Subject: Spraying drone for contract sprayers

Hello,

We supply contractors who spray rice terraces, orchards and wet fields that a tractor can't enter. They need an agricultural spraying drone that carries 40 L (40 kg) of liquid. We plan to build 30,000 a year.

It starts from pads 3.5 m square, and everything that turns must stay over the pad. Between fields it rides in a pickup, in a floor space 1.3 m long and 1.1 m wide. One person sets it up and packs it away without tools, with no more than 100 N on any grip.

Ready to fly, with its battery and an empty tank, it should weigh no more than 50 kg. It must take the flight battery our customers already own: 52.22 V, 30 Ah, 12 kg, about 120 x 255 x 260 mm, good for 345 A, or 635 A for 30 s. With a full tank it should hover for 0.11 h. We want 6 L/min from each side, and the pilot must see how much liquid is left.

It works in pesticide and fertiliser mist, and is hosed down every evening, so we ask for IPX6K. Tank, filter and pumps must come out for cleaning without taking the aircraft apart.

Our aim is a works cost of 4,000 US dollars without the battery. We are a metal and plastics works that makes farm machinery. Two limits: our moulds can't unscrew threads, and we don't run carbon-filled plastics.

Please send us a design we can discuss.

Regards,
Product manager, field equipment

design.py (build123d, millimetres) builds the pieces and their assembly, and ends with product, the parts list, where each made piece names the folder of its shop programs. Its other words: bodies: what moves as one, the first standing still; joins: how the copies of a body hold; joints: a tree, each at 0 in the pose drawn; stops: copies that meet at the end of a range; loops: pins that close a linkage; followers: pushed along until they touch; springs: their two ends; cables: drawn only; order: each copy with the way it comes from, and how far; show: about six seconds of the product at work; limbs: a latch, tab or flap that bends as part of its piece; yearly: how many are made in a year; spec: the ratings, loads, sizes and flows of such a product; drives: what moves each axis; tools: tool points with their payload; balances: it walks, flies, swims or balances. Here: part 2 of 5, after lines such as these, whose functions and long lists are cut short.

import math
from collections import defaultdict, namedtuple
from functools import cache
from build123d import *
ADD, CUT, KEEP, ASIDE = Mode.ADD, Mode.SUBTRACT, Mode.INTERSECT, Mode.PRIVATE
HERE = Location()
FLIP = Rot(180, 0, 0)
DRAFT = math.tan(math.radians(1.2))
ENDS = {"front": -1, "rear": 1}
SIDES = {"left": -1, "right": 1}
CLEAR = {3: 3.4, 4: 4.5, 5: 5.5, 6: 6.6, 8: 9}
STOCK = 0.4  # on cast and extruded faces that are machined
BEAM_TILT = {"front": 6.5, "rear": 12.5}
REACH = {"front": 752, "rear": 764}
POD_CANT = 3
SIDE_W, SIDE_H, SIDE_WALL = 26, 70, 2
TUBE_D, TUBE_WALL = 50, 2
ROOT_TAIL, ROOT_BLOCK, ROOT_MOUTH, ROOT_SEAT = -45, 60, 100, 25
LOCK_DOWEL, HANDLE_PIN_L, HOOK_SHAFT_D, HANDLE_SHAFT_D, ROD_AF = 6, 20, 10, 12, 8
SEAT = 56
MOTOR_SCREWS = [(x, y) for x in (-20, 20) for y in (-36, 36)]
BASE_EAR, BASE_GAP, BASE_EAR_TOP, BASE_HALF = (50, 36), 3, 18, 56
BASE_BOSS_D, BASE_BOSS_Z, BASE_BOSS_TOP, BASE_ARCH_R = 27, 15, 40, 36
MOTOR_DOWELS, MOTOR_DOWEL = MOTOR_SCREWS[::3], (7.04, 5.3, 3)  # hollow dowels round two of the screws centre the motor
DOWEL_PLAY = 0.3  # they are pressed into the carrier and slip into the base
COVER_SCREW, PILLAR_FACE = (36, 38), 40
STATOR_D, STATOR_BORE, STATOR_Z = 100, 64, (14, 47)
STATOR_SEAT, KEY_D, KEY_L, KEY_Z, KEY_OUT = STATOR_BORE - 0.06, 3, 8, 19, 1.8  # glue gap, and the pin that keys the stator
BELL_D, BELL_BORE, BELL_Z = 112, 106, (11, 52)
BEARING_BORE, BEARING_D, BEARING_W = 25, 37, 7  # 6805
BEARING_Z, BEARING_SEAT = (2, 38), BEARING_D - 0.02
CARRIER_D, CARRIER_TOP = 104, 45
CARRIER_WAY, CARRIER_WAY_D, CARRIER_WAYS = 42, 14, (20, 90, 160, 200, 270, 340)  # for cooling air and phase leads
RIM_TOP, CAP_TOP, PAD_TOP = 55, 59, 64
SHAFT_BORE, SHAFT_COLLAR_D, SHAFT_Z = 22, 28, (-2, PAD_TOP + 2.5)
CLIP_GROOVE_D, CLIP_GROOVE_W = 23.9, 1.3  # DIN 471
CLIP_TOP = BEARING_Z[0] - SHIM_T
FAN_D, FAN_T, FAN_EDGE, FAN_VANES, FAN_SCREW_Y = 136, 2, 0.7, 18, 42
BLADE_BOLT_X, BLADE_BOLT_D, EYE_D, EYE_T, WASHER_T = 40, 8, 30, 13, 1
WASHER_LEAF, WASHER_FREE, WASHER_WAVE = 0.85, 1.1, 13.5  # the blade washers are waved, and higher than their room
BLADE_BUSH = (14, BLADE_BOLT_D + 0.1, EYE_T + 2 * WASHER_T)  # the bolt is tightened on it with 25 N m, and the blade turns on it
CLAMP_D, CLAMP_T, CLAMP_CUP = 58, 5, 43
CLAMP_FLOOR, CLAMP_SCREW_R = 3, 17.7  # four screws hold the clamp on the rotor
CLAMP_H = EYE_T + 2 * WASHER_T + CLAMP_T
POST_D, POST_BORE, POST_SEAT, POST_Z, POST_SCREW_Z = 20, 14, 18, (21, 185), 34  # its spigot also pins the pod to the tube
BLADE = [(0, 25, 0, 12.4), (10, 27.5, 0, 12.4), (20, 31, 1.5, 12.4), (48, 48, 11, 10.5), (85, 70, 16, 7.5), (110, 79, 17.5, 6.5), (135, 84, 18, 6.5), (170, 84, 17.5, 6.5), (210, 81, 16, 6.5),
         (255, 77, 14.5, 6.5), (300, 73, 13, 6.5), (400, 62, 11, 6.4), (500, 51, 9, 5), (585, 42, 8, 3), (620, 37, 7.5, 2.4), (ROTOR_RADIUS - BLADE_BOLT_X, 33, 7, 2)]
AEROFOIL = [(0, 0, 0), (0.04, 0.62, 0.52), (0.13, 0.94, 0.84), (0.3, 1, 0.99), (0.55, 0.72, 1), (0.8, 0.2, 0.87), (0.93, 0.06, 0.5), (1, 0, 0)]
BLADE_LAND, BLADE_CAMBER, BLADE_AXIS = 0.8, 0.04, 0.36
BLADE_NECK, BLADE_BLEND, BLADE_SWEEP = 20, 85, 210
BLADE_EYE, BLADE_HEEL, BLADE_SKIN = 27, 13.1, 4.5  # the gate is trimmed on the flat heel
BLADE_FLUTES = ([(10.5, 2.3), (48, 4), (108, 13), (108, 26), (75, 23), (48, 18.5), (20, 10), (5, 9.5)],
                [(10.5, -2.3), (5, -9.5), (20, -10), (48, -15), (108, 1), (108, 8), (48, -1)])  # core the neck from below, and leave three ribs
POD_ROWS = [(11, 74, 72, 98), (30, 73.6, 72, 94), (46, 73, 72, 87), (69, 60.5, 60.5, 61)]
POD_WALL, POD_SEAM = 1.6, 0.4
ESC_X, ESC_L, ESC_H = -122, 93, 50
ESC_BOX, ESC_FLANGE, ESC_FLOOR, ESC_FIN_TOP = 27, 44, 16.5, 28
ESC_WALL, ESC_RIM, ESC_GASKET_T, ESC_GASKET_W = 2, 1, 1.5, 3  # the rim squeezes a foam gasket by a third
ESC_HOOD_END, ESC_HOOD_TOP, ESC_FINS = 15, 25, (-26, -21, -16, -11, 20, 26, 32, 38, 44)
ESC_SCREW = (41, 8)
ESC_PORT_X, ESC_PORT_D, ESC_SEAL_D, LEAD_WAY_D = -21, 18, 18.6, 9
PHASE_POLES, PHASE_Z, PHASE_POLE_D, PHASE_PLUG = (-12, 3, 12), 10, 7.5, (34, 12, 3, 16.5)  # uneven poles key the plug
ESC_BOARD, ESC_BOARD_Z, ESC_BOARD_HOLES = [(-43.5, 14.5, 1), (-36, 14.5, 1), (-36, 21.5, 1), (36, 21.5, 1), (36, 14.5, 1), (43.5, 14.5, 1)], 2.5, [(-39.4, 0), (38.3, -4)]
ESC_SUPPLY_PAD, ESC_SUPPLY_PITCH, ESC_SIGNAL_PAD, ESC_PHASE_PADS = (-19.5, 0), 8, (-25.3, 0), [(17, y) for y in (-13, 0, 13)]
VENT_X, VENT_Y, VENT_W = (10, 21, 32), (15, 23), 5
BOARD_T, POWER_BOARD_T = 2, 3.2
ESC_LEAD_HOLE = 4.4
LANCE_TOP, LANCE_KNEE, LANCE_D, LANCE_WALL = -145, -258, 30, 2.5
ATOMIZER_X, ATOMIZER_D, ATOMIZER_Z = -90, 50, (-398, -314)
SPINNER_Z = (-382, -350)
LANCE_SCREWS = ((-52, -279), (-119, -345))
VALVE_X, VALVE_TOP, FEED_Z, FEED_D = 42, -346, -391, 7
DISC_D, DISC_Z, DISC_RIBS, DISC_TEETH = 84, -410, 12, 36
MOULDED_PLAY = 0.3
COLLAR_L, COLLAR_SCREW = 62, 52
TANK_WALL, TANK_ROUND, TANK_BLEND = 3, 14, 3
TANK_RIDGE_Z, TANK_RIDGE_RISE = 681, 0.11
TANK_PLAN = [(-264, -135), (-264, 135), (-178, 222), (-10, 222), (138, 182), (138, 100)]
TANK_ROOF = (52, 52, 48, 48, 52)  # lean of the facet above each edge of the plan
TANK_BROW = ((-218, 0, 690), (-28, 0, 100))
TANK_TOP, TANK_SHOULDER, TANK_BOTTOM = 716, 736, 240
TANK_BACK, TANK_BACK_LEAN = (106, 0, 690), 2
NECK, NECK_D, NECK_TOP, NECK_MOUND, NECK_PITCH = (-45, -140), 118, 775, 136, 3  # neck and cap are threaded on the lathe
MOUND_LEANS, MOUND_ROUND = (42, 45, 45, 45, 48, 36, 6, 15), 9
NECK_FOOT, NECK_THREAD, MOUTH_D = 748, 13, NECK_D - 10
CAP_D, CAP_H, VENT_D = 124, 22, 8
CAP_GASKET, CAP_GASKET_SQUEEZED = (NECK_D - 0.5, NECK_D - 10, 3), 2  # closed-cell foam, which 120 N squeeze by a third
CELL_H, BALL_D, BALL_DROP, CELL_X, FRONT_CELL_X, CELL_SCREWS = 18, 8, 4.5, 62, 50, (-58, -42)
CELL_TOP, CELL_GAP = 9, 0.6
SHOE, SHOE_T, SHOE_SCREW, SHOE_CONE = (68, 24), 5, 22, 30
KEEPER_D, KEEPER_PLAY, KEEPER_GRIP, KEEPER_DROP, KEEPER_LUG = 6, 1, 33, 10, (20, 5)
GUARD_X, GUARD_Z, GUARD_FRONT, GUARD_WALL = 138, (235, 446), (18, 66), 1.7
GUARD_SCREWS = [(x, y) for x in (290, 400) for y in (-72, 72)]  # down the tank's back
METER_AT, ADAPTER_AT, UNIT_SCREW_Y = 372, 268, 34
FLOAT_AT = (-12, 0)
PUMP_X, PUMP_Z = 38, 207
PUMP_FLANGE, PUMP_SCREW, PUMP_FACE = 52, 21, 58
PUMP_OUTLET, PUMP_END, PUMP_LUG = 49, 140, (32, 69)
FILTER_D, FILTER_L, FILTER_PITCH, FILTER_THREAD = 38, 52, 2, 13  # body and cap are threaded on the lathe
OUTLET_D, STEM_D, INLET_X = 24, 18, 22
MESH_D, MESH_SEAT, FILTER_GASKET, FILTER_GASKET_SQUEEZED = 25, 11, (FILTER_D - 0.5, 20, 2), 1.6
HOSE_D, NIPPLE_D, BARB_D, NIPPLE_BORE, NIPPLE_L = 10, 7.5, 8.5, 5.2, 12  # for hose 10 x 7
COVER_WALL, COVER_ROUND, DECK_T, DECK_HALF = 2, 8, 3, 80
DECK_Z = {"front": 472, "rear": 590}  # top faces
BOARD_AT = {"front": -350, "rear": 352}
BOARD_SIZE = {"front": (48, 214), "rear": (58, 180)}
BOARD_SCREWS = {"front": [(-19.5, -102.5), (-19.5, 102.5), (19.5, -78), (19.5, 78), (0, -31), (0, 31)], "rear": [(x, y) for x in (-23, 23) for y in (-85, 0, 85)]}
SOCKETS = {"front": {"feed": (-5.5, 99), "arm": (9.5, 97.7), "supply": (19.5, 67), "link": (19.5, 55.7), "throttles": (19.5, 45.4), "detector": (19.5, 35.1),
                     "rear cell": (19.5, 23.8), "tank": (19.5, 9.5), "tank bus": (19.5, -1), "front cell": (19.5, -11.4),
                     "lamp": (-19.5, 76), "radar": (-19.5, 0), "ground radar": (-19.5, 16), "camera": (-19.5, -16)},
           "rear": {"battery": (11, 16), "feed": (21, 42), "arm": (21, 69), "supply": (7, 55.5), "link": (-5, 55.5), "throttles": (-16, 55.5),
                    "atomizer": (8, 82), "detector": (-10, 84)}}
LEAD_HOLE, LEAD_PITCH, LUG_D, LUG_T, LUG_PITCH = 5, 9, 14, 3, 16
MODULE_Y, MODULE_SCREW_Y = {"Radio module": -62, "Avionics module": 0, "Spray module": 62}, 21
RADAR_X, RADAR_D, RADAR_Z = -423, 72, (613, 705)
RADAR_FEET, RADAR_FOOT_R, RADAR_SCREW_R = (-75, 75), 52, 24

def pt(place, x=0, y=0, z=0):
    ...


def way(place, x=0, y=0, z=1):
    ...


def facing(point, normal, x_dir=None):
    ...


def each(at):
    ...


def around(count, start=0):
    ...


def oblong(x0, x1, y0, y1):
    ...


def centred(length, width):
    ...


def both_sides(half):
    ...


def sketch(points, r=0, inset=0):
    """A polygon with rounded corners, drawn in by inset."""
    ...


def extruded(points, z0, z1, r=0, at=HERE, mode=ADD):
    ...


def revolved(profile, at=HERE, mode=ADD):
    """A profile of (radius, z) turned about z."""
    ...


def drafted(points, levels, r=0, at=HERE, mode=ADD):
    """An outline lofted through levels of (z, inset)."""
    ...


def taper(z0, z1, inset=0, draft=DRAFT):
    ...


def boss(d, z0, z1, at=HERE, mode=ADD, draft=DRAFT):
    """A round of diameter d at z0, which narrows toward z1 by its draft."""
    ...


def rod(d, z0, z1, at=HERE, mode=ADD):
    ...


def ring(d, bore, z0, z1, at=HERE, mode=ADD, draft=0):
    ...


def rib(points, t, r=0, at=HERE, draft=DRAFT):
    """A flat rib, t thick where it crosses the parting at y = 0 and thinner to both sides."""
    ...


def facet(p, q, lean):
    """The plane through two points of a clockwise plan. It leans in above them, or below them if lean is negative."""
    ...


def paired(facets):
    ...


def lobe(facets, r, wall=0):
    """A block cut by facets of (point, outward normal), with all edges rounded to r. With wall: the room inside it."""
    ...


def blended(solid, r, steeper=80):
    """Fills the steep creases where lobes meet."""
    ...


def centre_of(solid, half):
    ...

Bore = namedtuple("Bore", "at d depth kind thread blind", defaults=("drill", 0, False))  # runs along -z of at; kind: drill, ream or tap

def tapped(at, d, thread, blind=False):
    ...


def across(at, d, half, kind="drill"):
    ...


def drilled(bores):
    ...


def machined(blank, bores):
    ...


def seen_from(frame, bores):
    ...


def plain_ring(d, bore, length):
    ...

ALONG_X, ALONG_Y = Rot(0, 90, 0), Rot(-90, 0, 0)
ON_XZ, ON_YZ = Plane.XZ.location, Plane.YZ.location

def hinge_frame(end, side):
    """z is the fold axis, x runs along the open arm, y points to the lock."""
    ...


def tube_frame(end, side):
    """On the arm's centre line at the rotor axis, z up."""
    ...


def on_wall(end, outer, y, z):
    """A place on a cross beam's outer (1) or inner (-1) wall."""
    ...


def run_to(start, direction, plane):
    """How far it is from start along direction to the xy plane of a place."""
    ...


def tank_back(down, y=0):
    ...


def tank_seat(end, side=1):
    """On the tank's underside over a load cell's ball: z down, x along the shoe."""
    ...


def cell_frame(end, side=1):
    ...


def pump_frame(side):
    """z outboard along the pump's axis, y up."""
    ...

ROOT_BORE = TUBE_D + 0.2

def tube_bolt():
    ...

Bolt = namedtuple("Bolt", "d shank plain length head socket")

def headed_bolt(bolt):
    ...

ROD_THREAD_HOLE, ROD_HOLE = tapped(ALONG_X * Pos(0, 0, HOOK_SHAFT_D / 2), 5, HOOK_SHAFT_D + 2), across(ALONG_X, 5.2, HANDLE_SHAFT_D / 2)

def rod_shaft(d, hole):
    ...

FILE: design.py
def make_hook_shaft():
    return rod_shaft(HOOK_SHAFT_D, ROD_THREAD_HOLE)


def make_handle_shaft():
    return rod_shaft(HANDLE_SHAFT_D, ROD_HOLE)


def arm_tube(end, side):
    """Carbon tube, bought cut and drilled."""
    bolt = tube_frame(end, side).inverse() * hinge_frame(end, side) * tube_bolt()
    with BuildPart() as part:
        ring(TUBE_D, TUBE_D - 2 * TUBE_WALL, ROOT_SEAT - REACH[end], BASE_HALF, ALONG_X)
        drilled([across(bolt, CLEAR[5], TUBE_D), across(Pos(ESC_X + ESC_PORT_X, 0) * ALONG_Y, ESC_PORT_D, TUBE_D), Bore(Rot(0, -POD_CANT, 0), POST_SEAT + 0.2, TUBE_D)])
    return part.part


# Motor pod

SADDLE = Rot(0, POD_CANT, 0) * ALONG_X
POST_FLOOR = 5


def base_wells():
    return boss(12, BASE_GAP, SEAT - POST_FLOOR, [Pos(p) for p in MOTOR_SCREWS], ASIDE)


def base_core():
    return boss(POST_SEAT - 1, BASE_BOSS_Z, BASE_BOSS_TOP + 1, mode=ASIDE, draft=2 * DRAFT)


def motor_base_blank():
    """One half of the clamp on the arm tube, with four hollow posts for its motor. Two arches carry the pull of the screws, 2.5 N m each, over the tube."""
    ear_x, ear_y = BASE_EAR
    ears = [Pos(a * ear_x, b * ear_y) for a in (-1, 1) for b in (-1, 1)]
    with BuildPart() as part:
        rod(TUBE_D + 5, -70, 70, SADDLE)
        revolved(both_sides([(TUBE_D / 2 + 1, 3.7), (BASE_ARCH_R, 2.9, 1)]), [Pos(pt(SADDLE, 0, 0, s * ear_x)) * ALONG_X for s in (-1, 1)])
        drafted(centred(2 * BASE_HALF - 2, 80), taper(BASE_GAP, SEAT), mode=KEEP)
        drafted(centred(2 * BASE_HALF + 2, 2 * ear_y + 20), taper(BASE_GAP, BASE_GAP + 3, draft=3 * DRAFT), 9)
        boss(12, BASE_GAP, BASE_EAR_TOP, ears, draft=2 * DRAFT)
        boss(3.7, BASE_EAR_TOP, BASE_GAP, ears, CUT)
        boss(16.5, BASE_GAP, SEAT + STOCK, [Pos(p) for p in MOTOR_SCREWS])
        boss(BASE_BOSS_D, BASE_BOSS_Z, BASE_BOSS_TOP + STOCK)
        drafted(centred(2 * COVER_SCREW[0], 3), taper(BASE_GAP, 30), at=[Pos(0, s * ear_y) for s in (-1, 1)])
        drafted(centred(9, 6), [(BASE_GAP, (BASE_GAP - COVER_SCREW[1]) * DRAFT), (COVER_SCREW[1] + 6, 6 * DRAFT)], 1,
                [Pos(a * COVER_SCREW[0], b * (PILLAR_FACE - 3)) for a in (-1, 1) for b in (-1, 1)])
        rod(TUBE_D, -70, 70, SADDLE, CUT)
        add([*base_wells(), base_core()], mode=CUT)
    return part.part


def cover_screw(x, side):
    """On a pillar's drafted face."""
    return facing((x, side * PILLAR_FACE, COVER_SCREW[1]), (0, side, DRAFT))


def post_screws(r=BASE_BOSS_D / 2 - (POST_SCREW_Z - BASE_BOSS_Z) * DRAFT):
    """Their tips stand in the post's spigot, and clock and keep it."""
    return [at * Pos(0, r, POST_SCREW_Z) * ALONG_Y for at in around(2)]


def dowel_seats(face, play=0):
    return [Bore(Pos(p) * face, round(MOTOR_DOWEL[0]) + play, MOTOR_DOWEL[2] / 2 + 0.5, "drill" if play else "ream", blind=True) for p in MOTOR_DOWELS]


def motor_base_bores():
    (ear_x, ear_y), ear = BASE_EAR, BASE_EAR_TOP - BASE_GAP
    bores = dowel_seats(Pos(0, 0, SEAT), DOWEL_PLAY) + [Bore(Pos(x, y, SEAT), CLEAR[5], POST_FLOOR + 1) for x, y in MOTOR_SCREWS]
    bores += [Bore(Pos(0, 0, BASE_BOSS_TOP), POST_SEAT, 20, "ream"), *[tapped(at, 4, 6) for at in post_screws()]]
    for s in (-1, 1):
        bores += [Bore(Pos(ear_x, s * ear_y, BASE_EAR_TOP), CLEAR[5], ear), tapped(Pos(-ear_x, s * ear_y, BASE_EAR_TOP), 5, ear + 2)]
        bores += [tapped(cover_screw(x, s), 4, 8) for x in (-COVER_SCREW[0], COVER_SCREW[0])]
    return bores


def make_motor_base():
    with BuildPart() as part:
        add(motor_base_blank())
        split(bisect_by=Plane.XY.offset(SEAT), keep=Keep.BOTTOM)
        rod(BASE_BOSS_D, BASE_BOSS_TOP, SEAT, mode=CUT)
        drilled(motor_base_bores())
    return part.part


def carrier_way(angle):
    return Rot(0, 0, angle) * Pos(CARRIER_WAY, 0)


def carrier_cores():
    middle = CARRIER_TOP / 2
    return [revolved([(0, -STOCK), (17.9, -STOCK), (17.1, middle), (17.9, CARRIER_TOP), (0, CARRIER_TOP)], mode=ASIDE),
            *boss(CARRIER_WAY_D, 4, -1, map(carrier_way, CARRIER_WAYS), ASIDE, 4 * DRAFT)]


def carrier_blank():
    r, top = STATOR_BORE / 2, CARRIER_TOP
    with BuildPart() as part:
        revolved([(0, -STOCK), (CARRIER_D / 2, -STOCK), (CARRIER_D / 2 - 0.2, 3), (r + 2, 3, 0.8), (r + 1.7, STATOR_Z[0]), (r + 1, STATOR_Z[0]), (r + 0.3, top),
                  (r - 2, top), (r - 3, 3, 1), (21.4, 3, 1), (20.5, top), (0, top)])
        drafted(oblong(20, r - 1, -1.6, 1.6), taper(2, 30), at=around(6)[1:])
        drafted(oblong(20, r - 1, -3.2, 3.2), taper(2, KEY_Z + 5))
        boss(11, 2, 9, [Pos(p) for p in MOTOR_SCREWS], draft=2 * DRAFT)
        add(carrier_cores(), mode=CUT)
    return part.part


STATOR_KEY = Pos(STATOR_SEAT / 2, 0, KEY_Z) * ALONG_X


def carrier_bores():
    return [*dowel_seats(FLIP), *[tapped(Pos(p) * FLIP, 5, 11) for p in MOTOR_SCREWS], Bore(STATOR_KEY, KEY_D, KEY_L - KEY_OUT + 0.6, "ream")]


def make_stator_carrier():
    r, seat, top = STATOR_SEAT / 2, BEARING_SEAT / 2, CARRIER_TOP
    with BuildPart() as part:
        add(carrier_blank())
        split(bisect_by=Plane.XY)
        revolved([(r, STATOR_Z[0]), (r + 5, STATOR_Z[0]), (r + 5, top), (r - 0.5, top), (r, top - 0.5)], mode=CUT)
        revolved([(0, BEARING_Z[1]), (seat, BEARING_Z[1]), (seat, top - 0.5), (seat + 0.5, top), (0, top)], mode=CUT)
        revolved([(0, 0), (seat + 0.5, 0), (seat, 0.5), (seat, BEARING_Z[0] + BEARING_W), (0, BEARING_Z[0] + BEARING_W)], mode=CUT)
        drilled(carrier_bores())
    return part.part


def lozenge(middle, end, inset=0):
    """Outline of the blade clamp: a round middle and a round end at each blade bolt."""
    middle, end = middle / 2 - inset, end / 2 - inset
    sine = (middle - end) / BLADE_BOLT_X
    a, b = (Vector(x + r * sine, r * math.sqrt(1 - sine ** 2)) for x, r in ((0, middle), (BLADE_BOLT_X, end)))
    half = [Edge.make_three_point_arc((-a.X, a.Y), (0, middle), a), Edge.make_line(a, b),
            Edge.make_three_point_arc(b, (BLADE_BOLT_X + end, 0), (b.X, -b.Y)), Edge.make_line((b.X, -b.Y), (a.X, -a.Y))]
    return Face(Wire(half + [e.rotate(Axis.Z, 180) for e in half]))


BLADE_BOLTS = [at * Pos(BLADE_BOLT_X, 0) for at in around(2)]
FAN_SCREWS = [at * Pos(0, FAN_SCREW_Y) for at in around(2)]
CLAMP_SCREWS = [at * Pos(CLAMP_SCREW_R, 0) for at in around(4, 45)]
HUB_BORE, BELL_FIT, SPIGOT_Z = BEARING_BORE - 0.05, BELL_BORE + 0.09, 48


def rotor_cap_blank():
    """A spoked wheel: the fan draws air through the stator and out between rim and cover, and water drains the same way."""
    under, r, foot, top = BELL_Z[1], BELL_BORE / 2, CARRIER_TOP - STOCK, PAD_TOP + STOCK
    with BuildPart() as part:
        revolved([(0, foot), (14.2, foot), (14.3, CARRIER_TOP + 0.5), (16, CARRIER_TOP + 2), (16.3, RIM_TOP), (16, top), (0, top)])
        revolved([(r - 2.5, RIM_TOP), (r - 2.1, SPIGOT_Z), (r + 0.3, SPIGOT_Z), (r + 0.5, under), (BELL_D / 2 - 0.2, under), (BELL_D / 2, RIM_TOP)])
        loft([Pos(0, 0, z) * lozenge(50, EYE_D + 1, inset) for z, inset in taper(RIM_TOP, CAP_TOP, draft=2 * DRAFT)], ruled=True)
        for half, places in ((4, around(2, 90)), (1.8, around(4, 45))):
            drafted(oblong(14, r + 2, -half, half), [(under + 0.5, 0.15), (RIM_TOP, 0), (CAP_TOP, 0.2)], at=places)
        for end in (under - 0.4, top):
            boss(16.5, RIM_TOP, end, BLADE_BOLTS, draft=2 * DRAFT)
            boss(8.8, RIM_TOP, end, CLAMP_SCREWS, draft=2 * DRAFT)
        ring(EYE_D - 2, 22, CAP_TOP, top, BLADE_BOLTS, draft=3 * DRAFT)
        drafted(oblong(14, BLADE_BOLT_X - 5, -2.5, 2.5), taper(CAP_TOP, PAD_TOP - 0.5, draft=2 * DRAFT), at=around(2))
        revolved([(0, foot), (12, foot), (11.5, RIM_TOP), (12, top), (0, top)], mode=CUT)
        revolved([(0, foot), (3.1, foot), (2.7, RIM_TOP), (3.1, top), (0, top)], BLADE_BOLTS, CUT)
    return part.part


def rotor_cap_bores():
    top = Pos(0, 0, PAD_TOP)
    return [*[tapped(top * at, BLADE_BOLT_D, 15) for at in BLADE_BOLTS], *[tapped(top * at, 4, 14) for at in CLAMP_SCREWS], *[tapped(Pos(0, 0, CAP_TOP) * at, 3, 7.5) for at in FAN_SCREWS]]


def make_rotor_cap():
    with BuildPart() as part:
        add(rotor_cap_blank())
        rod(FAN_D, CARRIER_TOP, PAD_TOP, mode=KEEP)
        revolved([(BELL_FIT / 2 - 0.4, SPIGOT_Z), (BELL_D / 2, SPIGOT_Z), (BELL_D / 2, BELL_Z[1]), (BELL_FIT / 2, BELL_Z[1]), (BELL_FIT / 2, SPIGOT_Z + 0.8)], mode=CUT)
        revolved([(0, CARRIER_TOP), (HUB_BORE / 2, CARRIER_TOP), (HUB_BORE / 2, PAD_TOP - 0.4), (HUB_BORE / 2 + 0.4, PAD_TOP), (0, PAD_TOP)], mode=CUT)
        drilled(rotor_cap_bores())
    return part.part


def make_motor_shaft():
    r, (z0, z1) = BEARING_BORE / 2, SHAFT_Z
    with BuildPart() as part:
        revolved([(SHAFT_BORE / 2, z0), (r - 0.4, z0), (r, z0 + 0.4), (r, PAD_TOP), (SHAFT_COLLAR_D / 2, PAD_TOP), (SHAFT_COLLAR_D / 2, z1), (SHAFT_BORE / 2, z1)])
        ring(BEARING_D, CLIP_GROOVE_D, CLIP_TOP - CLIP_GROOVE_W, CLIP_TOP, mode=CUT)
    return part.part


def make_fan_cover():
    r = FAN_D / 2
    with BuildPart() as part:
        revolved([(0, 0), (r, 0), (r - 0.05, FAN_EDGE), (r - 16, FAN_T, 20), (0, FAN_T)])
        drafted(oblong(BELL_D / 2 + 1, r - 1, -0.7, 0.7), taper(0, -5), at=around(FAN_VANES, 10))
        ring(FAN_D, FAN_D - 3.4, 0, -2.5, draft=DRAFT)
        extrude(lozenge(47, EYE_D - 1), FAN_T, dir=(0, 0, 1), mode=CUT)
        rod(CLEAR[3], 0, FAN_T, FAN_SCREWS, CUT)
    return part.part


def clamp_cup():
    return revolved([(0, -STOCK), (SHAFT_COLLAR_D / 2 + 0.1, -STOCK), (SHAFT_COLLAR_D / 2 + 0.3, CLAMP_FLOOR), (CLAMP_CUP / 2, CLAMP_FLOOR),
                     (CLAMP_CUP / 2 + 0.7, CLAMP_H), (0, CLAMP_H)], mode=ASIDE)


def clamp_blank():
    under = CLAMP_H - CLAMP_T
    with BuildPart() as part:
        loft([Pos(0, 0, z) * lozenge(CLAMP_D, EYE_D, inset) for z, inset in ((under, 0), (CLAMP_H - 1, 0.2), (CLAMP_H, 1.2))], ruled=True)
        boss(CLAMP_CUP + 5.5, under, -STOCK, draft=1.5 * DRAFT)
        add(clamp_cup(), mode=CUT)
    return part.part


def clamp_bores():
    return [Bore(Pos(0, 0, CLAMP_H) * at, BLADE_BUSH[1], CLAMP_T + 1) for at in BLADE_BOLTS] + [Bore(at * FLIP, CLEAR[4], CLAMP_FLOOR + 1) for at in CLAMP_SCREWS]


def make_blade_clamp():
    return machined(clamp_blank().split(Plane.XY), clamp_bores())


def make_hub_cap():
    r = CLAMP_CUP / 2 + 0.7
    with BuildPart() as part:
        revolved([(0, 2), (r - 1.8, 2, 0.8), (r - 1.6, -6), (r - 0.3, -6), (r + 0.2, -5), (r + 0.3, 0), (r + 0.8, 0), (r + 0.6, 4, 1.5), (0, 4)])
    return part.part


BLADE_BOLT = Bolt(BLADE_BOLT_D, BLADE_BOLT_D, CLAMP_H - 3, CLAMP_H + 12, (19, 3.5), (5, 3))


def hex_socket(af, top, depth):
    extruded([tuple(pt(at, af / math.sqrt(3)))[:2] for at in around(6)], top - depth, top, mode=CUT)


def make_blade_bolt():
    return headed_bolt(BLADE_BOLT)


def make_blade_washer():
    """A wave washer: it gives the blade a light friction, and yields as the bolt is tightened on the bush."""
    wave = [(k * WASHER_WAVE / 2, k % 2 * (WASHER_FREE - WASHER_LEAF)) for k in range(-3, 4)]
    with BuildPart() as part:
        with BuildSketch(Plane.XZ):
            with BuildLine():
                under, over = (Spline([(x, z + lift) for x, z in wave], tangents=[(1, 0), (1, 0)]) for lift in (0, WASHER_LEAF))
                Line(under @ 0, over @ 0)
                Line(under @ 1, over @ 1)
            make_face()
        extrude(amount=EYE_D / 2, both=True)
        ring(EYE_D - 2, BLADE_BUSH[0] + 0.3, -1, WASHER_FREE + 1, mode=KEEP)
    return part.part


def aerofoil(row, turn, face):
    """Points from leading to trailing edge on the upper (1) or lower (-1) face, or on the camber line (0)."""
    x, chord, angle, t = row
    blend = min(max(x - BLADE_NECK, 0) / BLADE_BLEND, 1)
    section = Pos(x, 0, 0) * Rot(turn * angle, 0, 0)
    lead = 0.5 + (BLADE_AXIS - 0.5) * min(x / BLADE_SWEEP, 1) ** 1.5
    shares = [(s, blend * wing + (1 - blend) * neck) for s, wing, neck in AEROFOIL]
    return [pt(section, 0, turn * (lead - s) * chord, 4 * BLADE_CAMBER * blend * chord * s * (1 - s) + face * share * (t - BLADE_LAND) / 2) + Vector(0, 0, face * BLADE_LAND / 2)
            for s, share in shares]


def blade_section(row, turn):
    upper, lower = aerofoil(row, turn, 1), aerofoil(row, turn, -1)
    steps = [s ** 0.8 for s, *_ in AEROFOIL]
    return Face(Wire([Edge.make_spline(upper, parameters=steps), Edge.make_line(upper[-1], lower[-1]), Edge.make_spline(lower, parameters=steps), Edge.make_line(lower[0], upper[0])]))


def wing(turn):
    return loft([blade_section(row, turn) for row in BLADE], mode=ASIDE).solid()


def blade(turn):
    r, half, bore = BLADE_EYE / 2, EYE_T / 2, BLADE_BUSH[0] / 2 + 0.1
    with BuildPart() as part:
        add(wing(turn))
        revolved([(0, -half), (r - 0.1, -half), (r, 0), (r - 0.1, half), (0, half)], Rot(0, 0, 180))
        extruded([(-BLADE_HEEL, 0), *both_sides([(0.07 - BLADE_HEEL, half), (-r, half)])], -r, r, at=ON_XZ, mode=CUT)
        revolved([(0, -half), (bore + 0.1, -half), (bore, 0), (bore + 0.1, half), (0, half)], mode=CUT)
        for flute in BLADE_FLUTES:
            add(drafted([(x, turn * y) for x, y in flute], taper(-10, 10), 1, mode=ASIDE) & Pos(0, 0, -BLADE_SKIN) * wing(turn), mode=CUT)
    return part.part


def make_blade_ccw():
    return blade(1)


def make_blade_cw():
    return blade(-1)


def pod_skin(wall=0):
    sections = []
    for z, half, back, nose in sorted((s * z, *row) for z, *row in POD_ROWS for s in (-1, 1)):
        neck = abs(z) == POD_ROWS[-1][0]
        flat = half * math.tan(math.pi / 8)
        plan = [(-back, flat, 58), (-flat, half, 58), (flat, half, 58), (nose, flat, 58)] if neck else [(-back, 52, 24), (-46, half, 36), (44, half, 56), (nose, 30, 40)]
        sections.append(Pos(0, 0, z + math.copysign(wall / 8, z) * (1 if neck else -1)) * sketch([(-back - 1 + 0.6 * neck, -8, 0), *plan, (nose + 0.6, -8, 0)], inset=wall * (1.25 if neck else 1.1)))
    return loft(sections, ruled=True, mode=ASIDE).solid()


def pod_screws():
    return [half * cover_screw(-COVER_SCREW[0], s) for half, s in ((HERE, 1), (FLIP, -1))]


def pod_bosses():
    return boss(12.4, 0, 45, pod_screws(), ASIDE, -2 * DRAFT)


def pod_openings():
    """Ways for the arm tube with the phase leads, and for the screws."""
    return [drafted(oblong(-90, -56, -30, 30), taper(1, -44, draft=3 * DRAFT), at=ON_XZ, mode=ASIDE), *boss(CLEAR[4] + 0.4, -0.5, POD_WALL + 0.5, pod_screws(), ASIDE, 3 * DRAFT)]


def make_pod_cover():
    top = POD_ROWS[-1][0]
    with BuildPart() as part:
        add(pod_skin())
        add(pod_skin(POD_WALL) - pod_bosses(), mode=CUT)
        drafted(centred(260, 2 * top - 1), taper(-POD_SEAM / 2, -80), at=ON_XZ, mode=KEEP)
        boss(8.8, POD_WALL, 45, pod_screws(), CUT, -2 * DRAFT)
        add(pod_openings(), mode=CUT)
    return part.part


# Speed controllers

def esc_bracket_profile():
    a, b, r = ESC_BOX, ESC_H / 2, ROOT_BORE / 2
    quarter = [(ESC_FLANGE, a), (ESC_FLANGE, b), (a, b, 0)]
    with BuildSketch() as voids:
        Rectangle(2 * b, 2 * b)
        Circle(r + 1.8, mode=CUT)
        fillet(voids.vertices(), 0.8)
    right = both_sides(quarter)
    return (sketch(right + [(-p[0], *p[1:]) for p in reversed(right)], 0.6) - Face(Wire.make_circle(r)) - voids.faces()).face()


def esc_frame(side):
    """From the bracket's middle: z out from its side, x toward the pod."""
    return facing((0, side * ESC_BOX, 0), (0, side, 0), (1, 0, 0))


def esc_screws():
    return [facing((a * ESC_SCREW[0], b * ESC_BOX, ESC_SCREW[1]), (0, b, 0)) for b in (-1, 1) for a in (-1, 1)]


def esc_bracket_bores():
    return [across(Pos(ESC_PORT_X, 0) * ALONG_Y, ESC_PORT_D, ESC_BOX), *[Bore(esc_frame(s) * at, CLEAR[3], 3) for s in (-1, 1) for at in esc_screws()]]


VENT_DEPTH = 2.5


def make_controller_bracket():
    with BuildPart() as part:
        extrude(Plane.YZ * esc_bracket_profile(), ESC_L / 2, both=True)
        with BuildSketch(Plane.XY.offset(ESC_BOX)):
            with Locations([(x, s * sum(VENT_Y) / 2) for x in VENT_X for s in (-1, 1)]):
                SlotCenterToCenter(VENT_Y[1] - VENT_Y[0], VENT_W, rotation=90)
        extrude(amount=-VENT_DEPTH, mode=CUT)
        drilled(esc_bracket_bores())
    return part.part


PHASE_WAYS = [Pos(ESC_L / 2, y, PHASE_Z) * ALONG_X for y in PHASE_POLES]
ESC_BOARD_SCREWS = [Pos(x, y, ESC_BOARD_Z + BOARD_T) * FLIP for x, y in ESC_BOARD_HOLES]


def esc_housing_blank():
    """The hood at its inboard end covers the bank of capacitors."""
    x, y, wall = ESC_L / 2, ESC_H / 2, ESC_WALL
    inboard = [(wall - x, 16.6), (9 - x, 16.6), (9 - x, y - wall)]
    with BuildPart() as part:
        drafted(centred(ESC_L, ESC_H), [*taper(ESC_RIM, ESC_HOOD_TOP - 1), (ESC_HOOD_TOP, 1.3)], 2)
        extruded([(ESC_HOOD_END, ESC_FLOOR, 1), (x + 1, ESC_FLOOR), (x + 1, ESC_FIN_TOP), (ESC_HOOD_END - 0.6, ESC_FIN_TOP)], -y, y, at=ON_XZ, mode=CUT)
        for fin in ESC_FINS:
            drafted(centred(2.4, ESC_H - 3), taper(ESC_FLOOR if fin > ESC_HOOD_END else ESC_HOOD_TOP, ESC_FIN_TOP, draft=2 * DRAFT), at=Pos(fin, 0))
        drafted(both_sides([*inboard, (x - 9, y - wall), (x - 9, 16.6), (x - wall, 16.6)]), taper(ESC_RIM, ESC_FLOOR - wall, draft=1.5 * DRAFT), 1.5, mode=CUT)
        drafted(both_sides([*inboard, (ESC_HOOD_END - wall, y - wall)]), taper(ESC_RIM, ESC_HOOD_TOP - wall, draft=1.5 * DRAFT), 1.5, mode=CUT)
        for at, roof in zip(ESC_BOARD_SCREWS, (ESC_HOOD_TOP, ESC_FLOOR)):
            boss(6.4, 0, ESC_BOARD_Z + BOARD_T + 1.5 - roof, at, draft=-1.5 * DRAFT)
        drafted(oblong(1 - x, ESC_BOARD_HOLES[0][0], -2, 2), taper(ESC_HOOD_TOP - 1.5, ESC_BOARD_Z + BOARD_T + 1))
    return part.part


def esc_housing_bores():
    return [*[tapped(at * Pos(0, 0, ESC_H / 2 - ESC_BOX), 3, 10.5) for at in esc_screws()], *[tapped(at, 3, 7.5, True) for at in ESC_BOARD_SCREWS],
            *[Bore(at, PHASE_POLE_D, 2.6) for at in PHASE_WAYS]]


def make_controller_housing():
    return machined(esc_housing_blank(), esc_housing_bores())


def make_controller_gasket():
    with BuildPart() as part:
        with BuildSketch():
            RectangleRounded(ESC_L, ESC_H, 2)
            RectangleRounded(ESC_L - 2 * ESC_GASKET_W, ESC_H - 2 * ESC_GASKET_W, 2, mode=CUT)
        extrude(amount=ESC_GASKET_T)
    return part.part


def bare_board(outline, t, screws, leads):
    """leads: (hole, places) for tails, sockets and terminals."""
    with BuildPart() as part:
        extruded(outline, 0, t)
        for d, places in [(3.2, screws), *leads]:
            with Locations(places):
                Hole(d / 2)
    return part.part


def lead_pair(at, pitch):
    return [tuple(pt(at, 0, s * pitch / 2))[:2] for s in (-1, 1)]


def power_socket(end, name, side):
    """On its board, with plus at +y. The plug's hood takes its leads from either side."""
    x, y = SOCKETS[end][name]
    return Pos(x, side * y) * Rot(0, 0, 90 if (end, name) == ("front", "feed") else 90 + 90 * side)


def power_sockets(end):
    return [power_socket(end, name, side) for name in ("feed", "arm") for side in SIDES.values()]


def arm_leads(end):
    return LEAD_HOLE, [p for at in power_sockets(end) for p in lead_pair(at, LEAD_PITCH)]


MODULE_HOLES = [(0, y + s * MODULE_SCREW_Y) for y in MODULE_Y.values() for s in (-1, 1)]
BATTERY_TERMINALS = both_sides(lead_pair(Pos(SOCKETS["rear"]["battery"]), LUG_PITCH))


def make_controller_board():
    return bare_board(both_sides(ESC_BOARD), BOARD_T, ESC_BOARD_HOLES, [(ESC_LEAD_HOLE, lead_pair(Pos(ESC_SUPPLY_PAD), ESC_SUPPLY_PITCH) + ESC_PHASE_PADS)])


def make_cable_board():
    return bare_board(centred(*BOARD_SIZE["front"]), POWER_BOARD_T, BOARD_SCREWS["front"] + MODULE_HOLES, [arm_leads("front")])


def make_power_board():
    return bare_board(centred(*BOARD_SIZE["rear"]), POWER_BOARD_T, BOARD_SCREWS["rear"], [arm_leads("rear"), (CLEAR[6], BATTERY_TERMINALS)])


# Lance and atomizer

ATOMIZER = Pos(ATOMIZER_X, 0, 0)
LANCE_FOOT = Vector(ATOMIZER_X + 7, 0, ATOMIZER_Z[1] - 20)
LANCE_LINK = facing((0, 0, LANCE_KNEE), LANCE_FOOT - Vector(0, 0, LANCE_KNEE), (0, -1, 0))
LANCE_EAR, LANCE_NECK = 6, POST_D + 2 * LANCE_WALL
COLLAR = Pos(0, 0, LANCE_TOP - COLLAR_L)
COLLAR_R = LANCE_NECK / 2 + LANCE_WALL


def lance_skin(wall=0):
    r, body, (z0, z1) = LANCE_D / 2 - wall, ATOMIZER_D / 2 - wall, ATOMIZER_Z
    neck, seam = LANCE_NECK / 2 - wall, Rot(0, 0, -90)
    mitre = Plane((0, 0, LANCE_KNEE), z_dir=Vector(0, 0, 1) - way(LANCE_LINK))
    stem = revolved([(0, LANCE_TOP + wall), (neck, LANCE_TOP + wall), (neck, LANCE_TOP - COLLAR_L), (r, LANCE_TOP - COLLAR_L - 8), (r, LANCE_KNEE - 20), (0, LANCE_KNEE - 20)], seam, ASIDE)
    link = rod(2 * r, -20, (LANCE_FOOT - LANCE_LINK.position).length, LANCE_LINK, ASIDE)
    head = revolved([(0, z0 - wall - 0.6), (1, z0 - wall - 0.6), (body - 6, z0 - wall), (body - 6, SPINNER_Z[0] - 3), (body, SPINNER_Z[0] + 3), (body, SPINNER_Z[1] - 3), (body - 2, SPINNER_Z[1]),
                     (body - 2, z1 - wall - 1.5, 8 - wall), (1, z1 - wall), (0, z1 - wall)], ATOMIZER * seam, ASIDE)
    return stem.split(mitre, Keep.TOP) + link.split(mitre, Keep.BOTTOM) + head


def lance_key(z, play=0):
    """A square way across the parting: the valve's neck and the motor's lug are held in these."""
    return extruded(centred(FEED_D + play, FEED_D + play), 15, ATOMIZER_D / 2 + 5 * play, at=ATOMIZER * Pos(0, 0, z) * ALONG_X * Rot(0, 0, 45), mode=ASIDE)

def lance_openings():
    return [lance_key(FEED_Z, 0.1), lance_key(sum(SPINNER_Z) / 2, 0.1), rod(13, -335, -300, ATOMIZER * Pos(VALVE_X + 1, 0, 0), ASIDE)]


def collar_screws(r):
    return [at * Pos(0, r, COLLAR_SCREW) * ALONG_Y for at in around(2)]


def lance_half(side, hole):
    ears = [Pos(x, 0, z) * ALONG_Y for x, z in LANCE_SCREWS]
    with BuildPart() as part:
        add(lance_skin())
        split(bisect_by=Plane.XZ, keep=Keep.BOTTOM)
        boss(9, 0, LANCE_EAR, ears)
        drafted(oblong(0, 8, -2, 2), taper(0, LANCE_EAR - 1), at=[ear * Rot(0, 0, turn) for ear, turn in zip(ears, (48, 0))])
        add([lance_skin(LANCE_WALL), *lance_openings()], mode=CUT)
        rod(hole, 0, LANCE_EAR, ears, CUT)
        rod(3.2, 0, LANCE_NECK, COLLAR * collar_screws(0)[0], CUT)
        if side < 0:
            mirror(about=Plane.XZ, mode=Mode.REPLACE)
    return part.part


def make_lance_shell():
    return lance_half(1, 3.2)


def make_lance_back():
    return lance_half(-1, 2.3)


def collar_blank():
    r, lean = (LANCE_NECK + MOULDED_PLAY) / 2, 0.8 * DRAFT
    with BuildPart() as part:
        revolved([(r + 0.5, 0), (COLLAR_R + COLLAR_SCREW * lean, 0), (COLLAR_R - (COLLAR_L - COLLAR_SCREW) * lean, COLLAR_L, 1), (r + 0.1, COLLAR_L),
                  (r, COLLAR_SCREW + 1.5), (r, COLLAR_SCREW - 1.5)])
        rib([(r + 2, 0), (19.5, 0), (19, 32, 3), (r + 2, 40)], 3.6, at=[at * ON_XZ for at in around(12)], draft=DRAFT / 2)
    return part.part


def collar_bores():
    return [Bore(at, 3.2, LANCE_WALL + 1) for at in collar_screws(COLLAR_R)]


def make_lance_collar():
    return machined(collar_blank(), collar_bores())


def post_bores():
    return [tapped(Rot(0, 180, 0) * COLLAR * at, 3, 4.5) for at in collar_screws(POST_D / 2)] + [Bore(at, 4.1, 3) for at in post_screws(POST_SEAT / 2)]


POST_FIT = POST_SEAT - 0.03


def make_motor_post():
    """The fixed hollow post that carries lance or antenna through the lower motor."""
    r, spigot, (z0, z1) = POST_D / 2, POST_FIT / 2, POST_Z
    with BuildPart() as part:
        revolved([(POST_BORE / 2, z0), (spigot - 0.7, z0), (spigot, z0 + 0.7), (spigot, BASE_BOSS_TOP), (r, BASE_BOSS_TOP), (r, z1), (POST_BORE / 2, z1)])
        drilled(post_bores())
    return part.part


SPINDLE_D, SPINDLE_FLAT, DISC_GAP = 6, 2.4, 3


def make_lower_disc():
    r = DISC_D / 2
    with BuildPart() as part:
        boss(DISC_D, 0, 1.6)
        boss(11, 0, 9)
        drafted(oblong(15, r - 6, -0.6, 0.6), taper(1, 1.6 + DISC_GAP), at=around(DISC_RIBS))
        drafted(oblong(r - 3, r - 0.6, -0.8, 0.8), taper(1, 1 + DISC_GAP), at=around(DISC_TEETH, 5))
        add(rod(SPINDLE_D + 0.1, 3, 9, mode=ASIDE).split(Plane.YZ.offset(SPINDLE_FLAT + 0.05), Keep.BOTTOM), mode=CUT)
        rod(CLEAR[3], 0, 3, mode=CUT)
    return part.part


def make_upper_disc():
    with BuildPart() as part:
        revolved([(15.5, 0), (DISC_D / 2, 0), (DISC_D / 2 - 0.1, 1.3), (17.2, 2, 1), (17, 6), (15.6, 6)])
    return part.part


# Tank, in the aircraft's coordinates

def tank_ridge(x, y):
    return x, y, TANK_RIDGE_Z + TANK_RIDGE_RISE * x


TANK_FLANK = ((0, 137, 540), (0, 7, -1))


@cache
def tank_skin(wall=0):
    plan = [tank_ridge(*p) for p in TANK_PLAN]
    edges = list(zip(plan, plan[1:]))
    seat, back = tank_seat("rear"), (TANK_BACK, tuple(way(tank_back(0))))
    walls = [facet(p, q, -3) for p, q in edges] + [facet(p, q, lean) for (p, q), lean in zip(edges, TANK_ROOF)]
    shared = [TANK_BROW, (tuple(seat.position), tuple(way(seat)))]
    middle = lobe(paired(walls) + shared + [back, ((0, 0, TANK_TOP), (0, 0, 1))], TANK_ROUND, wall)
    shoulder = lobe(walls + shared + [((0, 0, TANK_SHOULDER), (0, 0, 1)), ((0, 78, TANK_TOP), (0, -3, 2)), ((0, 60, 680), (0, -20, -1)),
                                      ((TANK_BACK[0], 114, 690), (20, -20, -1)), ((138, 0, 640), (3, 0, -2))], TANK_ROUND, wall)
    sump = lobe(paired([TANK_FLANK, ((-205, 92, 520), (-5, 5, -2))]) + [back, ((0, 0, 620), (0, 0, 1)), ((-205, 0, 520), (-4, 0, -1)),
                                                                       ((-45, 0, TANK_BOTTOM), (-1, 0, -2)), ((0, 0, TANK_BOTTOM), (0, 0, -1))], TANK_ROUND, wall)
    flanks = [Pos(*NECK, NECK_FOOT) * at * Pos(NECK_MOUND / 2, 0) * Rot(0, 90 - lean, 0) for at, lean in zip(around(8), MOUND_LEANS)]
    neck = lobe([*[(at.position, way(at)) for at in flanks], ((0, 0, NECK_FOOT), (0, 0, 1)), ((0, 0, TANK_RIDGE_Z - 14), (0, 0, -1))], MOUND_ROUND, wall)
    return blended((centre_of(middle, 124) + shoulder + shoulder.mirror(Plane.XZ) + sump + neck).solid(), TANK_BLEND + wall)


def under_tank(x, y):
    return Pos(x, y, TANK_BOTTOM) * FLIP


def pump_hangers(side):
    return [under_tank(PUMP_X + x, side * PUMP_LUG[1]) for x in (-PUMP_LUG[0], PUMP_LUG[0])]


def tank_seats():
    return [tank_seat("front"), tank_seat("rear", -1) * Rot(0, 0, 180), tank_seat("rear", 1)]


def keeper(end, side=1):
    """The middle of a keeper pin's way, z toward its head: under the front load cell, or through a side beam."""
    drop = KEEPER_D / 2 + KEEPER_PLAY - CELL_GAP if end == "front" else KEEPER_DROP
    return cell_frame(end, side) * Pos(0, 0, -drop) * Rot(-90 * side, 0, 0)


def shoe_screws(seats):
    return [seat * Pos(x, 0) for seat in each(seats) for x in (-SHOE_SCREW, SHOE_SCREW)]


def tank_inserts():
    units = [(x, y) for x in (METER_AT, ADAPTER_AT) for y in (-UNIT_SCREW_Y, UNIT_SCREW_Y)]
    return [tank_back(*p) for p in GUARD_SCREWS + units] + pump_hangers(-1) + pump_hangers(1) + shoe_screws(tank_seats())


def tank_ports():
    return [under_tank(PUMP_X + INLET_X, 0), under_tank(*FLOAT_AT)]


INSERT_D, INSERT_RIM, INSERT_RIM_D = 10, 1.5, 16


def tank_bores():
    return [Bore(at, d, TANK_WALL + 1.5) for places, d in ((tank_inserts(), INSERT_D), (tank_ports(), OUTLET_D)) for at in places]


def shoe_recesses():
    return boss(INSERT_RIM_D + 1.5, 0, INSERT_RIM, shoe_screws(HERE), ASIDE, 5 * DRAFT)


def shoe_bores(end):
    return seen_from(tank_seat(end), [across(keeper(end), KEEPER_D + 0.1, KEEPER_GRIP / 2) if end == "front" else
                                      Bore(keeper(end) * Pos(0, 0, KEEPER_GRIP - SIDE_W / 2 - KEEPER_PLAY), KEEPER_D + 2 * KEEPER_PLAY, KEEPER_LUG[1])])


def shoe_blank(end):
    """Spreads a load cell's force over the tank's wall; its cone centres the ball. The front one forks over its cell, the rear ones reach down outside the beams."""
    cone, (length, width), (lug, t) = math.radians(SHOE_CONE), SHOE, KEEPER_LUG
    mouth = BALL_D / math.cos(cone) + 2 * (SHOE_T - BALL_DROP) * math.tan(cone)
    pin = (tank_seat(end).inverse() * keeper(end)).position
    if end == "front":
        lugs, reach = [Pos(s * (KEEPER_GRIP - t) / 2, pin.Y) * Rot(0, 0, 90) for s in (-1, 1)], pin.Y + math.copysign(lug / 2 + 0.5, pin.Y)
    else:
        lugs, reach = Pos(0, -(SIDE_W + t) / 2 - KEEPER_PLAY), -SIDE_W / 2 - KEEPER_PLAY - t - 0.5
    with BuildPart() as part:
        drafted(oblong(-length / 2, length / 2, min(reach, -width / 2), max(reach, width / 2)), taper(0, SHOE_T, draft=1.5 * DRAFT), 8)
        drafted(centred(lug, t), [*taper(SHOE_T, pin.Z + 7), (pin.Z + 9, 1.3)], 2, lugs)
        boss(mouth, SHOE_T, 0, mode=CUT, draft=math.tan(cone))
        add(shoe_recesses(), mode=CUT)
        boss(CLEAR[4], INSERT_RIM, SHOE_T, shoe_screws(HERE), CUT, -3 * DRAFT)
    return part.part


def make_tank_shoe():
    return machined(shoe_blank("rear"), shoe_bores("rear"))


def make_tank_fork():
    return machined(shoe_blank("front"), shoe_bores("front"))


def make_tank():
    with BuildPart() as part:
        add(tank_skin())
        add(tank_skin(TANK_WALL), mode=CUT)
        rod(MOUTH_D, NECK_FOOT - 2 * TANK_WALL, NECK_FOOT, Pos(NECK), CUT)
        drilled(tank_bores())
    return part.part


def filler_neck(stock=0):
    high, r = NECK_TOP - NECK_FOOT, NECK_D / 2
    shoulder = high - CAP_H + 3
    return turned([(MOUTH_D / 2 + 0.6, 0), (r + 0.7, 0), (r + 0.6, shoulder), (r + stock, shoulder), (r + stock / 2, high), (MOUTH_D / 2 + 1.2, high)])


def make_filler_neck():
    return filler_neck()


def filler_cap(bore):
    """Its underside at z = 0 lies on the gasket. bore: diameters at floor and rim."""
    r = CAP_D / 2
    with BuildPart() as part:
        revolved([(VENT_D / 2, 2), (32, 2), (34, 0), (bore[0] / 2, 0), (bore[1] / 2, 3 - CAP_H), (r + 1.5, 3 - CAP_H), (r + 1.4, 6 - CAP_H), (r + 0.3, 7 - CAP_H),
                  (r, 3, 2.5), (35, 3), (33, 5), (VENT_D / 2, 5)])
        rib([(36, CAP_H - 2), (r - 1, CAP_H - 2), (r - 1, 0), (r + 8, 0), (r + 7, CAP_H + 6, 4), (36, CAP_H + 2)], 4.4, at=[at * Pos(0, 0, 3 - CAP_H) * ON_XZ for at in around(4)])
    return part.part


def make_filler_cap():
    return filler_cap((NECK_D, NECK_D))


def make_cap_gasket():
    return plain_ring(*CAP_GASKET)


def guard_skin(wall=0):
    flank = ((GUARD_X, TANK_FLANK[0][1] + 4, TANK_FLANK[0][2]), (0.2, *TANK_FLANK[1][1:]))
    return lobe(paired([flank]) + [((GUARD_X, 0, 0), (1, 0, 0)), ((GUARD_X, 0, GUARD_Z[0]), (1, 0, -30)), ((-60, 0, 0), (-1, 0, 0)), ((0, 0, 520), (0, 0, 1))], 20, wall)


GUARD_RIM = Plane((GUARD_FRONT[0], 0, GUARD_Z[0]), x_dir=(0, 1, 0), z_dir=(GUARD_Z[1] - GUARD_Z[0], 0, GUARD_FRONT[0] - GUARD_FRONT[1]))


def guard_screws():
    return [tank_back(*p) * Pos(0, 0, INSERT_RIM) for p in GUARD_SCREWS]


def guard_openings():
    return [drafted(oblong(-170, 170, GUARD_Z[1] - 3, 560), taper(0, GUARD_X + 5), at=ON_YZ, mode=ASIDE), drafted(oblong(-92, 92, 200, 250), taper(0, GUARD_X - 14), at=ON_YZ, mode=ASIDE),
            *boss(CLEAR[4] + 0.5, -0.5, COVER_WALL + 0.5, guard_screws(), ASIDE, 3 * DRAFT)]


def make_splash_guard():
    with BuildPart() as part:
        add(guard_skin())
        add(guard_skin(GUARD_WALL) - boss(13, 0, 60, guard_screws(), ASIDE, -3 * DRAFT), mode=CUT)
        for z in (310, 365):  # two beads along each flank
            add((guard_skin(-1) - guard_skin(1)) & extruded([(0, z - 4), (GUARD_X - 22, z - 1.5), (GUARD_X - 22, z + 1.5), (0, z + 4)], -200, 200, at=ON_XZ, mode=ASIDE))
        split(bisect_by=GUARD_RIM)
        boss(9.2, COVER_WALL, 60, guard_screws(), CUT, -3 * DRAFT)
        add(guard_openings(), mode=CUT)
    return part.part


# Filter and pumps

SPIGOT_D, BRANCH_END, INLET_TOP = 20, 36, TANK_BOTTOM + TANK_WALL + 3 - PUMP_Z
SPIGOT_RING, GLAND = (17, 2), (27, 29.8)  # O-ring, and the shoulders of filter and pump that keep it
FILTER_CAP_DEPTH, FILTER_RELIEF = 14, 3.15


def filter_room(beyond=1):
    """The liquid comes in round the mesh, and leaves through the mesh's seat."""
    seat, wide = (MESH_D + MOULDED_PLAY) / 2, FILTER_D / 2 - 3.5
    return revolved([(0, -13), (11, -13, 2), (11.3, MESH_SEAT), (seat, MESH_SEAT), (seat + 0.1, MESH_SEAT + 4), (wide - 0.4, MESH_SEAT + 4), (wide, FILTER_L),
                     (wide, FILTER_L + beyond), (0, FILTER_L + beyond)], ALONG_X, ASIDE)


def filter_inlet(beyond=1):
    return boss(12, 0, INLET_TOP + beyond, Pos(INLET_X, 0), ASIDE, -DRAFT / 2)


def filter_outlets():
    r, nose = SPIGOT_D / 2 + 0.1, SPIGOT_RING[0] / 2 + 0.2
    return revolved([(0, 0), (nose - 0.3, 0), (nose, GLAND[0]), (r, GLAND[0]), (r + 0.1, BRANCH_END - 1), (r + 0.6, BRANCH_END), (0, BRANCH_END)], [ALONG_Y, ALONG_Y * FLIP], ASIDE)


def make_filter_body():
    r, run_out = FILTER_D / 2, FILTER_L - FILTER_THREAD
    with BuildPart() as part:
        revolved([(0, -16.3), (14, -16, 4), (14.4, MESH_SEAT - 1), (r - 1.5, MESH_SEAT + 3), (r - 1.5, run_out - 1.5), (r, run_out), (r, FILTER_L), (0, FILTER_L)], ALONG_X)
        boss(25.4, 0, BRANCH_END, [ALONG_Y, ALONG_Y * FLIP], draft=DRAFT / 2)
        revolved([(0, 0), (STEM_D / 2, 0), (STEM_D / 2, INLET_TOP - 1), (STEM_D / 2 - 0.8, INLET_TOP), (0, INLET_TOP)], Pos(INLET_X, 0))
        for core in (filter_room(), filter_inlet(), *filter_outlets()):
            add(core, mode=CUT)
    return part.part


def filter_cap(bore):
    """bore: diameters at floor and rim."""
    r = FILTER_D / 2 + 3.5
    with BuildPart() as part:
        revolved([(0, 0), (bore[0] / 2, 0), (bore[1] / 2, -FILTER_CAP_DEPTH), (r, -FILTER_CAP_DEPTH), (r - 0.3, 3, 2), (0, 3)])
        drafted(oblong(r - 1.5, r + 2.5, -1.5, 1.5), taper(-FILTER_CAP_DEPTH, 1), 1, around(8))
    return part.part


def make_filter_cap():
    return filter_cap((FILTER_D, FILTER_D))


def make_filter_gasket():
    return plain_ring(*FILTER_GASKET)


PUMP_SCREWS = [Pos(a * PUMP_SCREW, b * PUMP_SCREW) for a in (-1, 1) for b in (-1, 1)]
OUTLET = Pos(0, 0, PUMP_OUTLET) * ALONG_X
OUTLET_END, SHELL_T, THRUST_Z = 40, 3, 50
SPINDLE_SOCKET, IMPELLER_BUSH = 3, (6, 4.05, 28)


def nipple(root, tip, at):
    """A barbed hose tail along z. Its ear clamp sits behind the barb."""
    r = NIPPLE_D / 2
    revolved([(0, root), (r, root), (r, tip - 4.5), (BARB_D / 2, tip - 4.3), (r - 0.2, tip), (0, tip)], at)


def outlet_core(beyond=1):
    return boss(NIPPLE_BORE - 0.15, 15, OUTLET_END + beyond, OUTLET, ASIDE, -DRAFT / 2)


def casing_room():
    return revolved([(0, 24), (6.9, 24), (6.7, 43), (19.7, 43, 1), (20, PUMP_FACE - 1.6), (22.5, PUMP_FACE - 1.6), (22.6, PUMP_FACE), (0, PUMP_FACE)], Rot(0, 0, 180), ASIDE)


def make_pump_casing():
    r, nose = SPIGOT_D / 2, SPIGOT_RING[0] / 2
    with BuildPart() as part:
        revolved([(0, 24), (nose - 0.2, 24), (nose, GLAND[0]), (nose, GLAND[1]), (r, GLAND[1]), (r + 0.15, 40.5), (22.3, 40.5, 3), (22.7, PUMP_FACE), (0, PUMP_FACE)], Rot(0, 0, 180))
        drafted(centred(PUMP_FLANGE, PUMP_FLANGE), taper(PUMP_FACE, PUMP_FACE - 4), 5)
        nipple(15, OUTLET_END, OUTLET)
        extruded([(-4, PUMP_FACE), (4, PUMP_FACE), (3.8, PUMP_OUTLET), (-3.8, PUMP_OUTLET)], 20, PUMP_FLANGE / 2 + 0.5, at=ON_YZ)
        add([casing_room(), outlet_core()], mode=CUT)
        drafted(centred(2.4, 16), taper(43, 38))  # a bar across the inlet, whose socket holds the spindle and takes the thrust
        boss(7, 43, THRUST_Z)
        rod(4.05, THRUST_Z - SPINDLE_SOCKET, THRUST_Z, mode=CUT)
        rod(CLEAR[3], PUMP_FACE - 4, PUMP_FACE, PUMP_SCREWS, CUT)
    return part.part


def make_pump_shell():
    """The wall between the wet impeller and the dry magnet ring."""
    with BuildPart() as part:
        drafted(centred(PUMP_FLANGE, PUMP_FLANGE), taper(PUMP_FACE, PUMP_FACE + SHELL_T), 5)
        revolved([(0, PUMP_FACE), (12, PUMP_FACE), (11.7, 82, 1.5), (4, 82), (3.9, 88), (0, 88)])
        revolved([(0, PUMP_FACE), (10.7, PUMP_FACE), (10.45, 80), (1.98, 80), (1.98, 86), (0, 86)], mode=CUT)
        rod(CLEAR[3], PUMP_FACE, PUMP_FACE + SHELL_T, PUMP_SCREWS, CUT)
    return part.part


IMPELLER_BACK, VANES = 55, 6
MAGNET_Z, MAGNET_BORE, MAGNET_FLAT = (63, 79), 10, 4.2
IMPELLER_BORE = Bore(Pos(0, 0, MAGNET_Z[1] + 0.5), IMPELLER_BUSH[0] - 0.03, 29, "ream")


def impeller_blank():
    (z0, z1), nose, r = MAGNET_Z, THRUST_Z + 1.1, MAGNET_BORE / 2
    with BuildPart() as part:
        revolved([(2.3, nose), (4.2, nose), (4.4, IMPELLER_BACK - 2), (18.4, IMPELLER_BACK - 2), (18.5, IMPELLER_BACK), (r + 1.1, IMPELLER_BACK), (r + 1, z0), (r + 0.05, z0),
                  (r - 0.1, z1 + 0.5), (2.5, z1 + 0.5), (2.2, IMPELLER_BACK)])
        drafted(oblong(MAGNET_FLAT, 8, -5, 5), taper(z0, z1 + 1, draft=-DRAFT / 2), mode=CUT)
        drafted(oblong(r - 1, r + 0.2, -0.5, 0.5), taper(z0, z1 - 2), at=[Rot(0, 0, turn) for turn in (90, 180, 270)])  # crush ribs
        drafted([(6, 2), (12, 1, 8), (17, -4), (17.6, -2.4), (12.6, 2.7, 9), (6, 3.8)], taper(IMPELLER_BACK - 1, 43.5), at=around(VANES))
    return part.part


def make_impeller():
    return machined(impeller_blank(), [IMPELLER_BORE])


MOTOR_SCREW_X, PUMP_PAD_T = 9.5, 3


def pump_housing_blank():
    z0, top = PUMP_FACE + SHELL_T, TANK_BOTTOM - INSERT_RIM - PUMP_Z
    half, wide = PUMP_FLANGE / 2, PUMP_LUG[0] + 6
    with BuildPart() as part:
        drafted([(-half, -half), (half, -half), (half, 14), (wide, 24), (wide, top + 0.04, 1), (-wide, top + 0.04, 1), (-wide, 24), (-half, 14)], taper(z0, z0 + 3), 5)
        drafted(oblong(1 - wide, wide - 1, top - PUMP_PAD_T, top), taper(z0 + 1, PUMP_LUG[1] + 7, 0.02, DRAFT / 2), 0.8)
        revolved([(0, z0), (25.5, z0), (24, PUMP_END, 6), (0, PUMP_END)])
        revolved([(0, z0), (23, z0), (21.5, PUMP_END - 2.5, 3.5), (0, PUMP_END - 2.5)], mode=CUT)
    return part.part


def pump_housing_bores():
    z0 = PUMP_FACE + SHELL_T
    return [*[Bore(Pos(0, 0, z0) * at * FLIP, CLEAR[3], 3.5) for at in PUMP_SCREWS], *[Bore(Pos(x, 0, PUMP_END), CLEAR[3], 3) for x in (-MOTOR_SCREW_X, MOTOR_SCREW_X)],
            Bore(Pos(0, 12, PUMP_END), 5, 3), *seen_from(pump_frame(1), [Bore(at * Pos(0, 0, INSERT_RIM) * FLIP, CLEAR[4], PUMP_PAD_T + 0.5) for at in pump_hangers(1)])]


def make_pump_housing():
    return machined(pump_housing_blank(), pump_housing_bores())


# Nose and tail, in the aircraft's coordinates

def pairs(points, z):
    return [Pos(x, s * y, z) for x, y in points for s in (-1, 1)]


# A sheet with one flange. The flange's bend starts at x = 0, between the outline's first and last point; its inside radius is the thickness.
Angle = namedtuple("Angle", "t angle outline flange holes flange_holes bores")


def flange_frame(t, angle):
    return Pos(0, 0, 2 * t) * Rot(0, angle, 0) * Pos(0, 0, -2 * t)


def flange_outline(sheet):
    y0, y1 = sheet.outline[0][1], sheet.outline[-1][1]
    return [(0, y1), (-sheet.flange, y1, 4), (-sheet.flange, y0, 4), (0, y0)]


def angle_piece(sheet):
    flange = flange_frame(sheet.t, sheet.angle)
    with BuildPart() as part:
        extruded(sheet.outline, 0, sheet.t)
        revolve(Plane.YZ * sketch(oblong(sheet.outline[0][1], sheet.outline[-1][1], 0, sheet.t)), Axis((0, 0, 2 * sheet.t), (0, 1, 0)), sheet.angle)
        extruded(flange_outline(sheet), 0, sheet.t, at=flange)
        drilled([Bore(face * Pos(x, y, sheet.t), d, sheet.t) for face, holes in ((HERE, sheet.holes), (flange, sheet.flange_holes)) for x, y, d in holes] + sheet.bores)
    return part.part


def flat_holes(frame, places, d):
    return [(*tuple((frame.inverse() * at).position)[:2], d) for at in places]


def deck_frame(end):
    """The deck is level; its flange lies on the cross beam, upward at the nose and downward at the tail."""
    out = ENDS[end]
    frame = facing((0, 0, DECK_Z[end] - (DECK_T if end == "front" else 0)), (0, 0, -out), (out, 0, 0))
    root = (frame * flange_frame(DECK_T, 90 - BEAM_TILT[end])).position
    return Pos(run_to(root, (1, 0, 0), on_wall(end, 1, 1, 0)), 0, 0) * frame


def board_screws(end):
    return [Pos(BOARD_AT[end] + x, y, DECK_Z[end]) for x, y in BOARD_SCREWS[end]]


def radar_feet():
    return [Pos(RADAR_X, 0, DECK_Z["front"]) * Rot(0, 0, angle) * Pos(RADAR_FOOT_R, 0) for angle in RADAR_FEET]
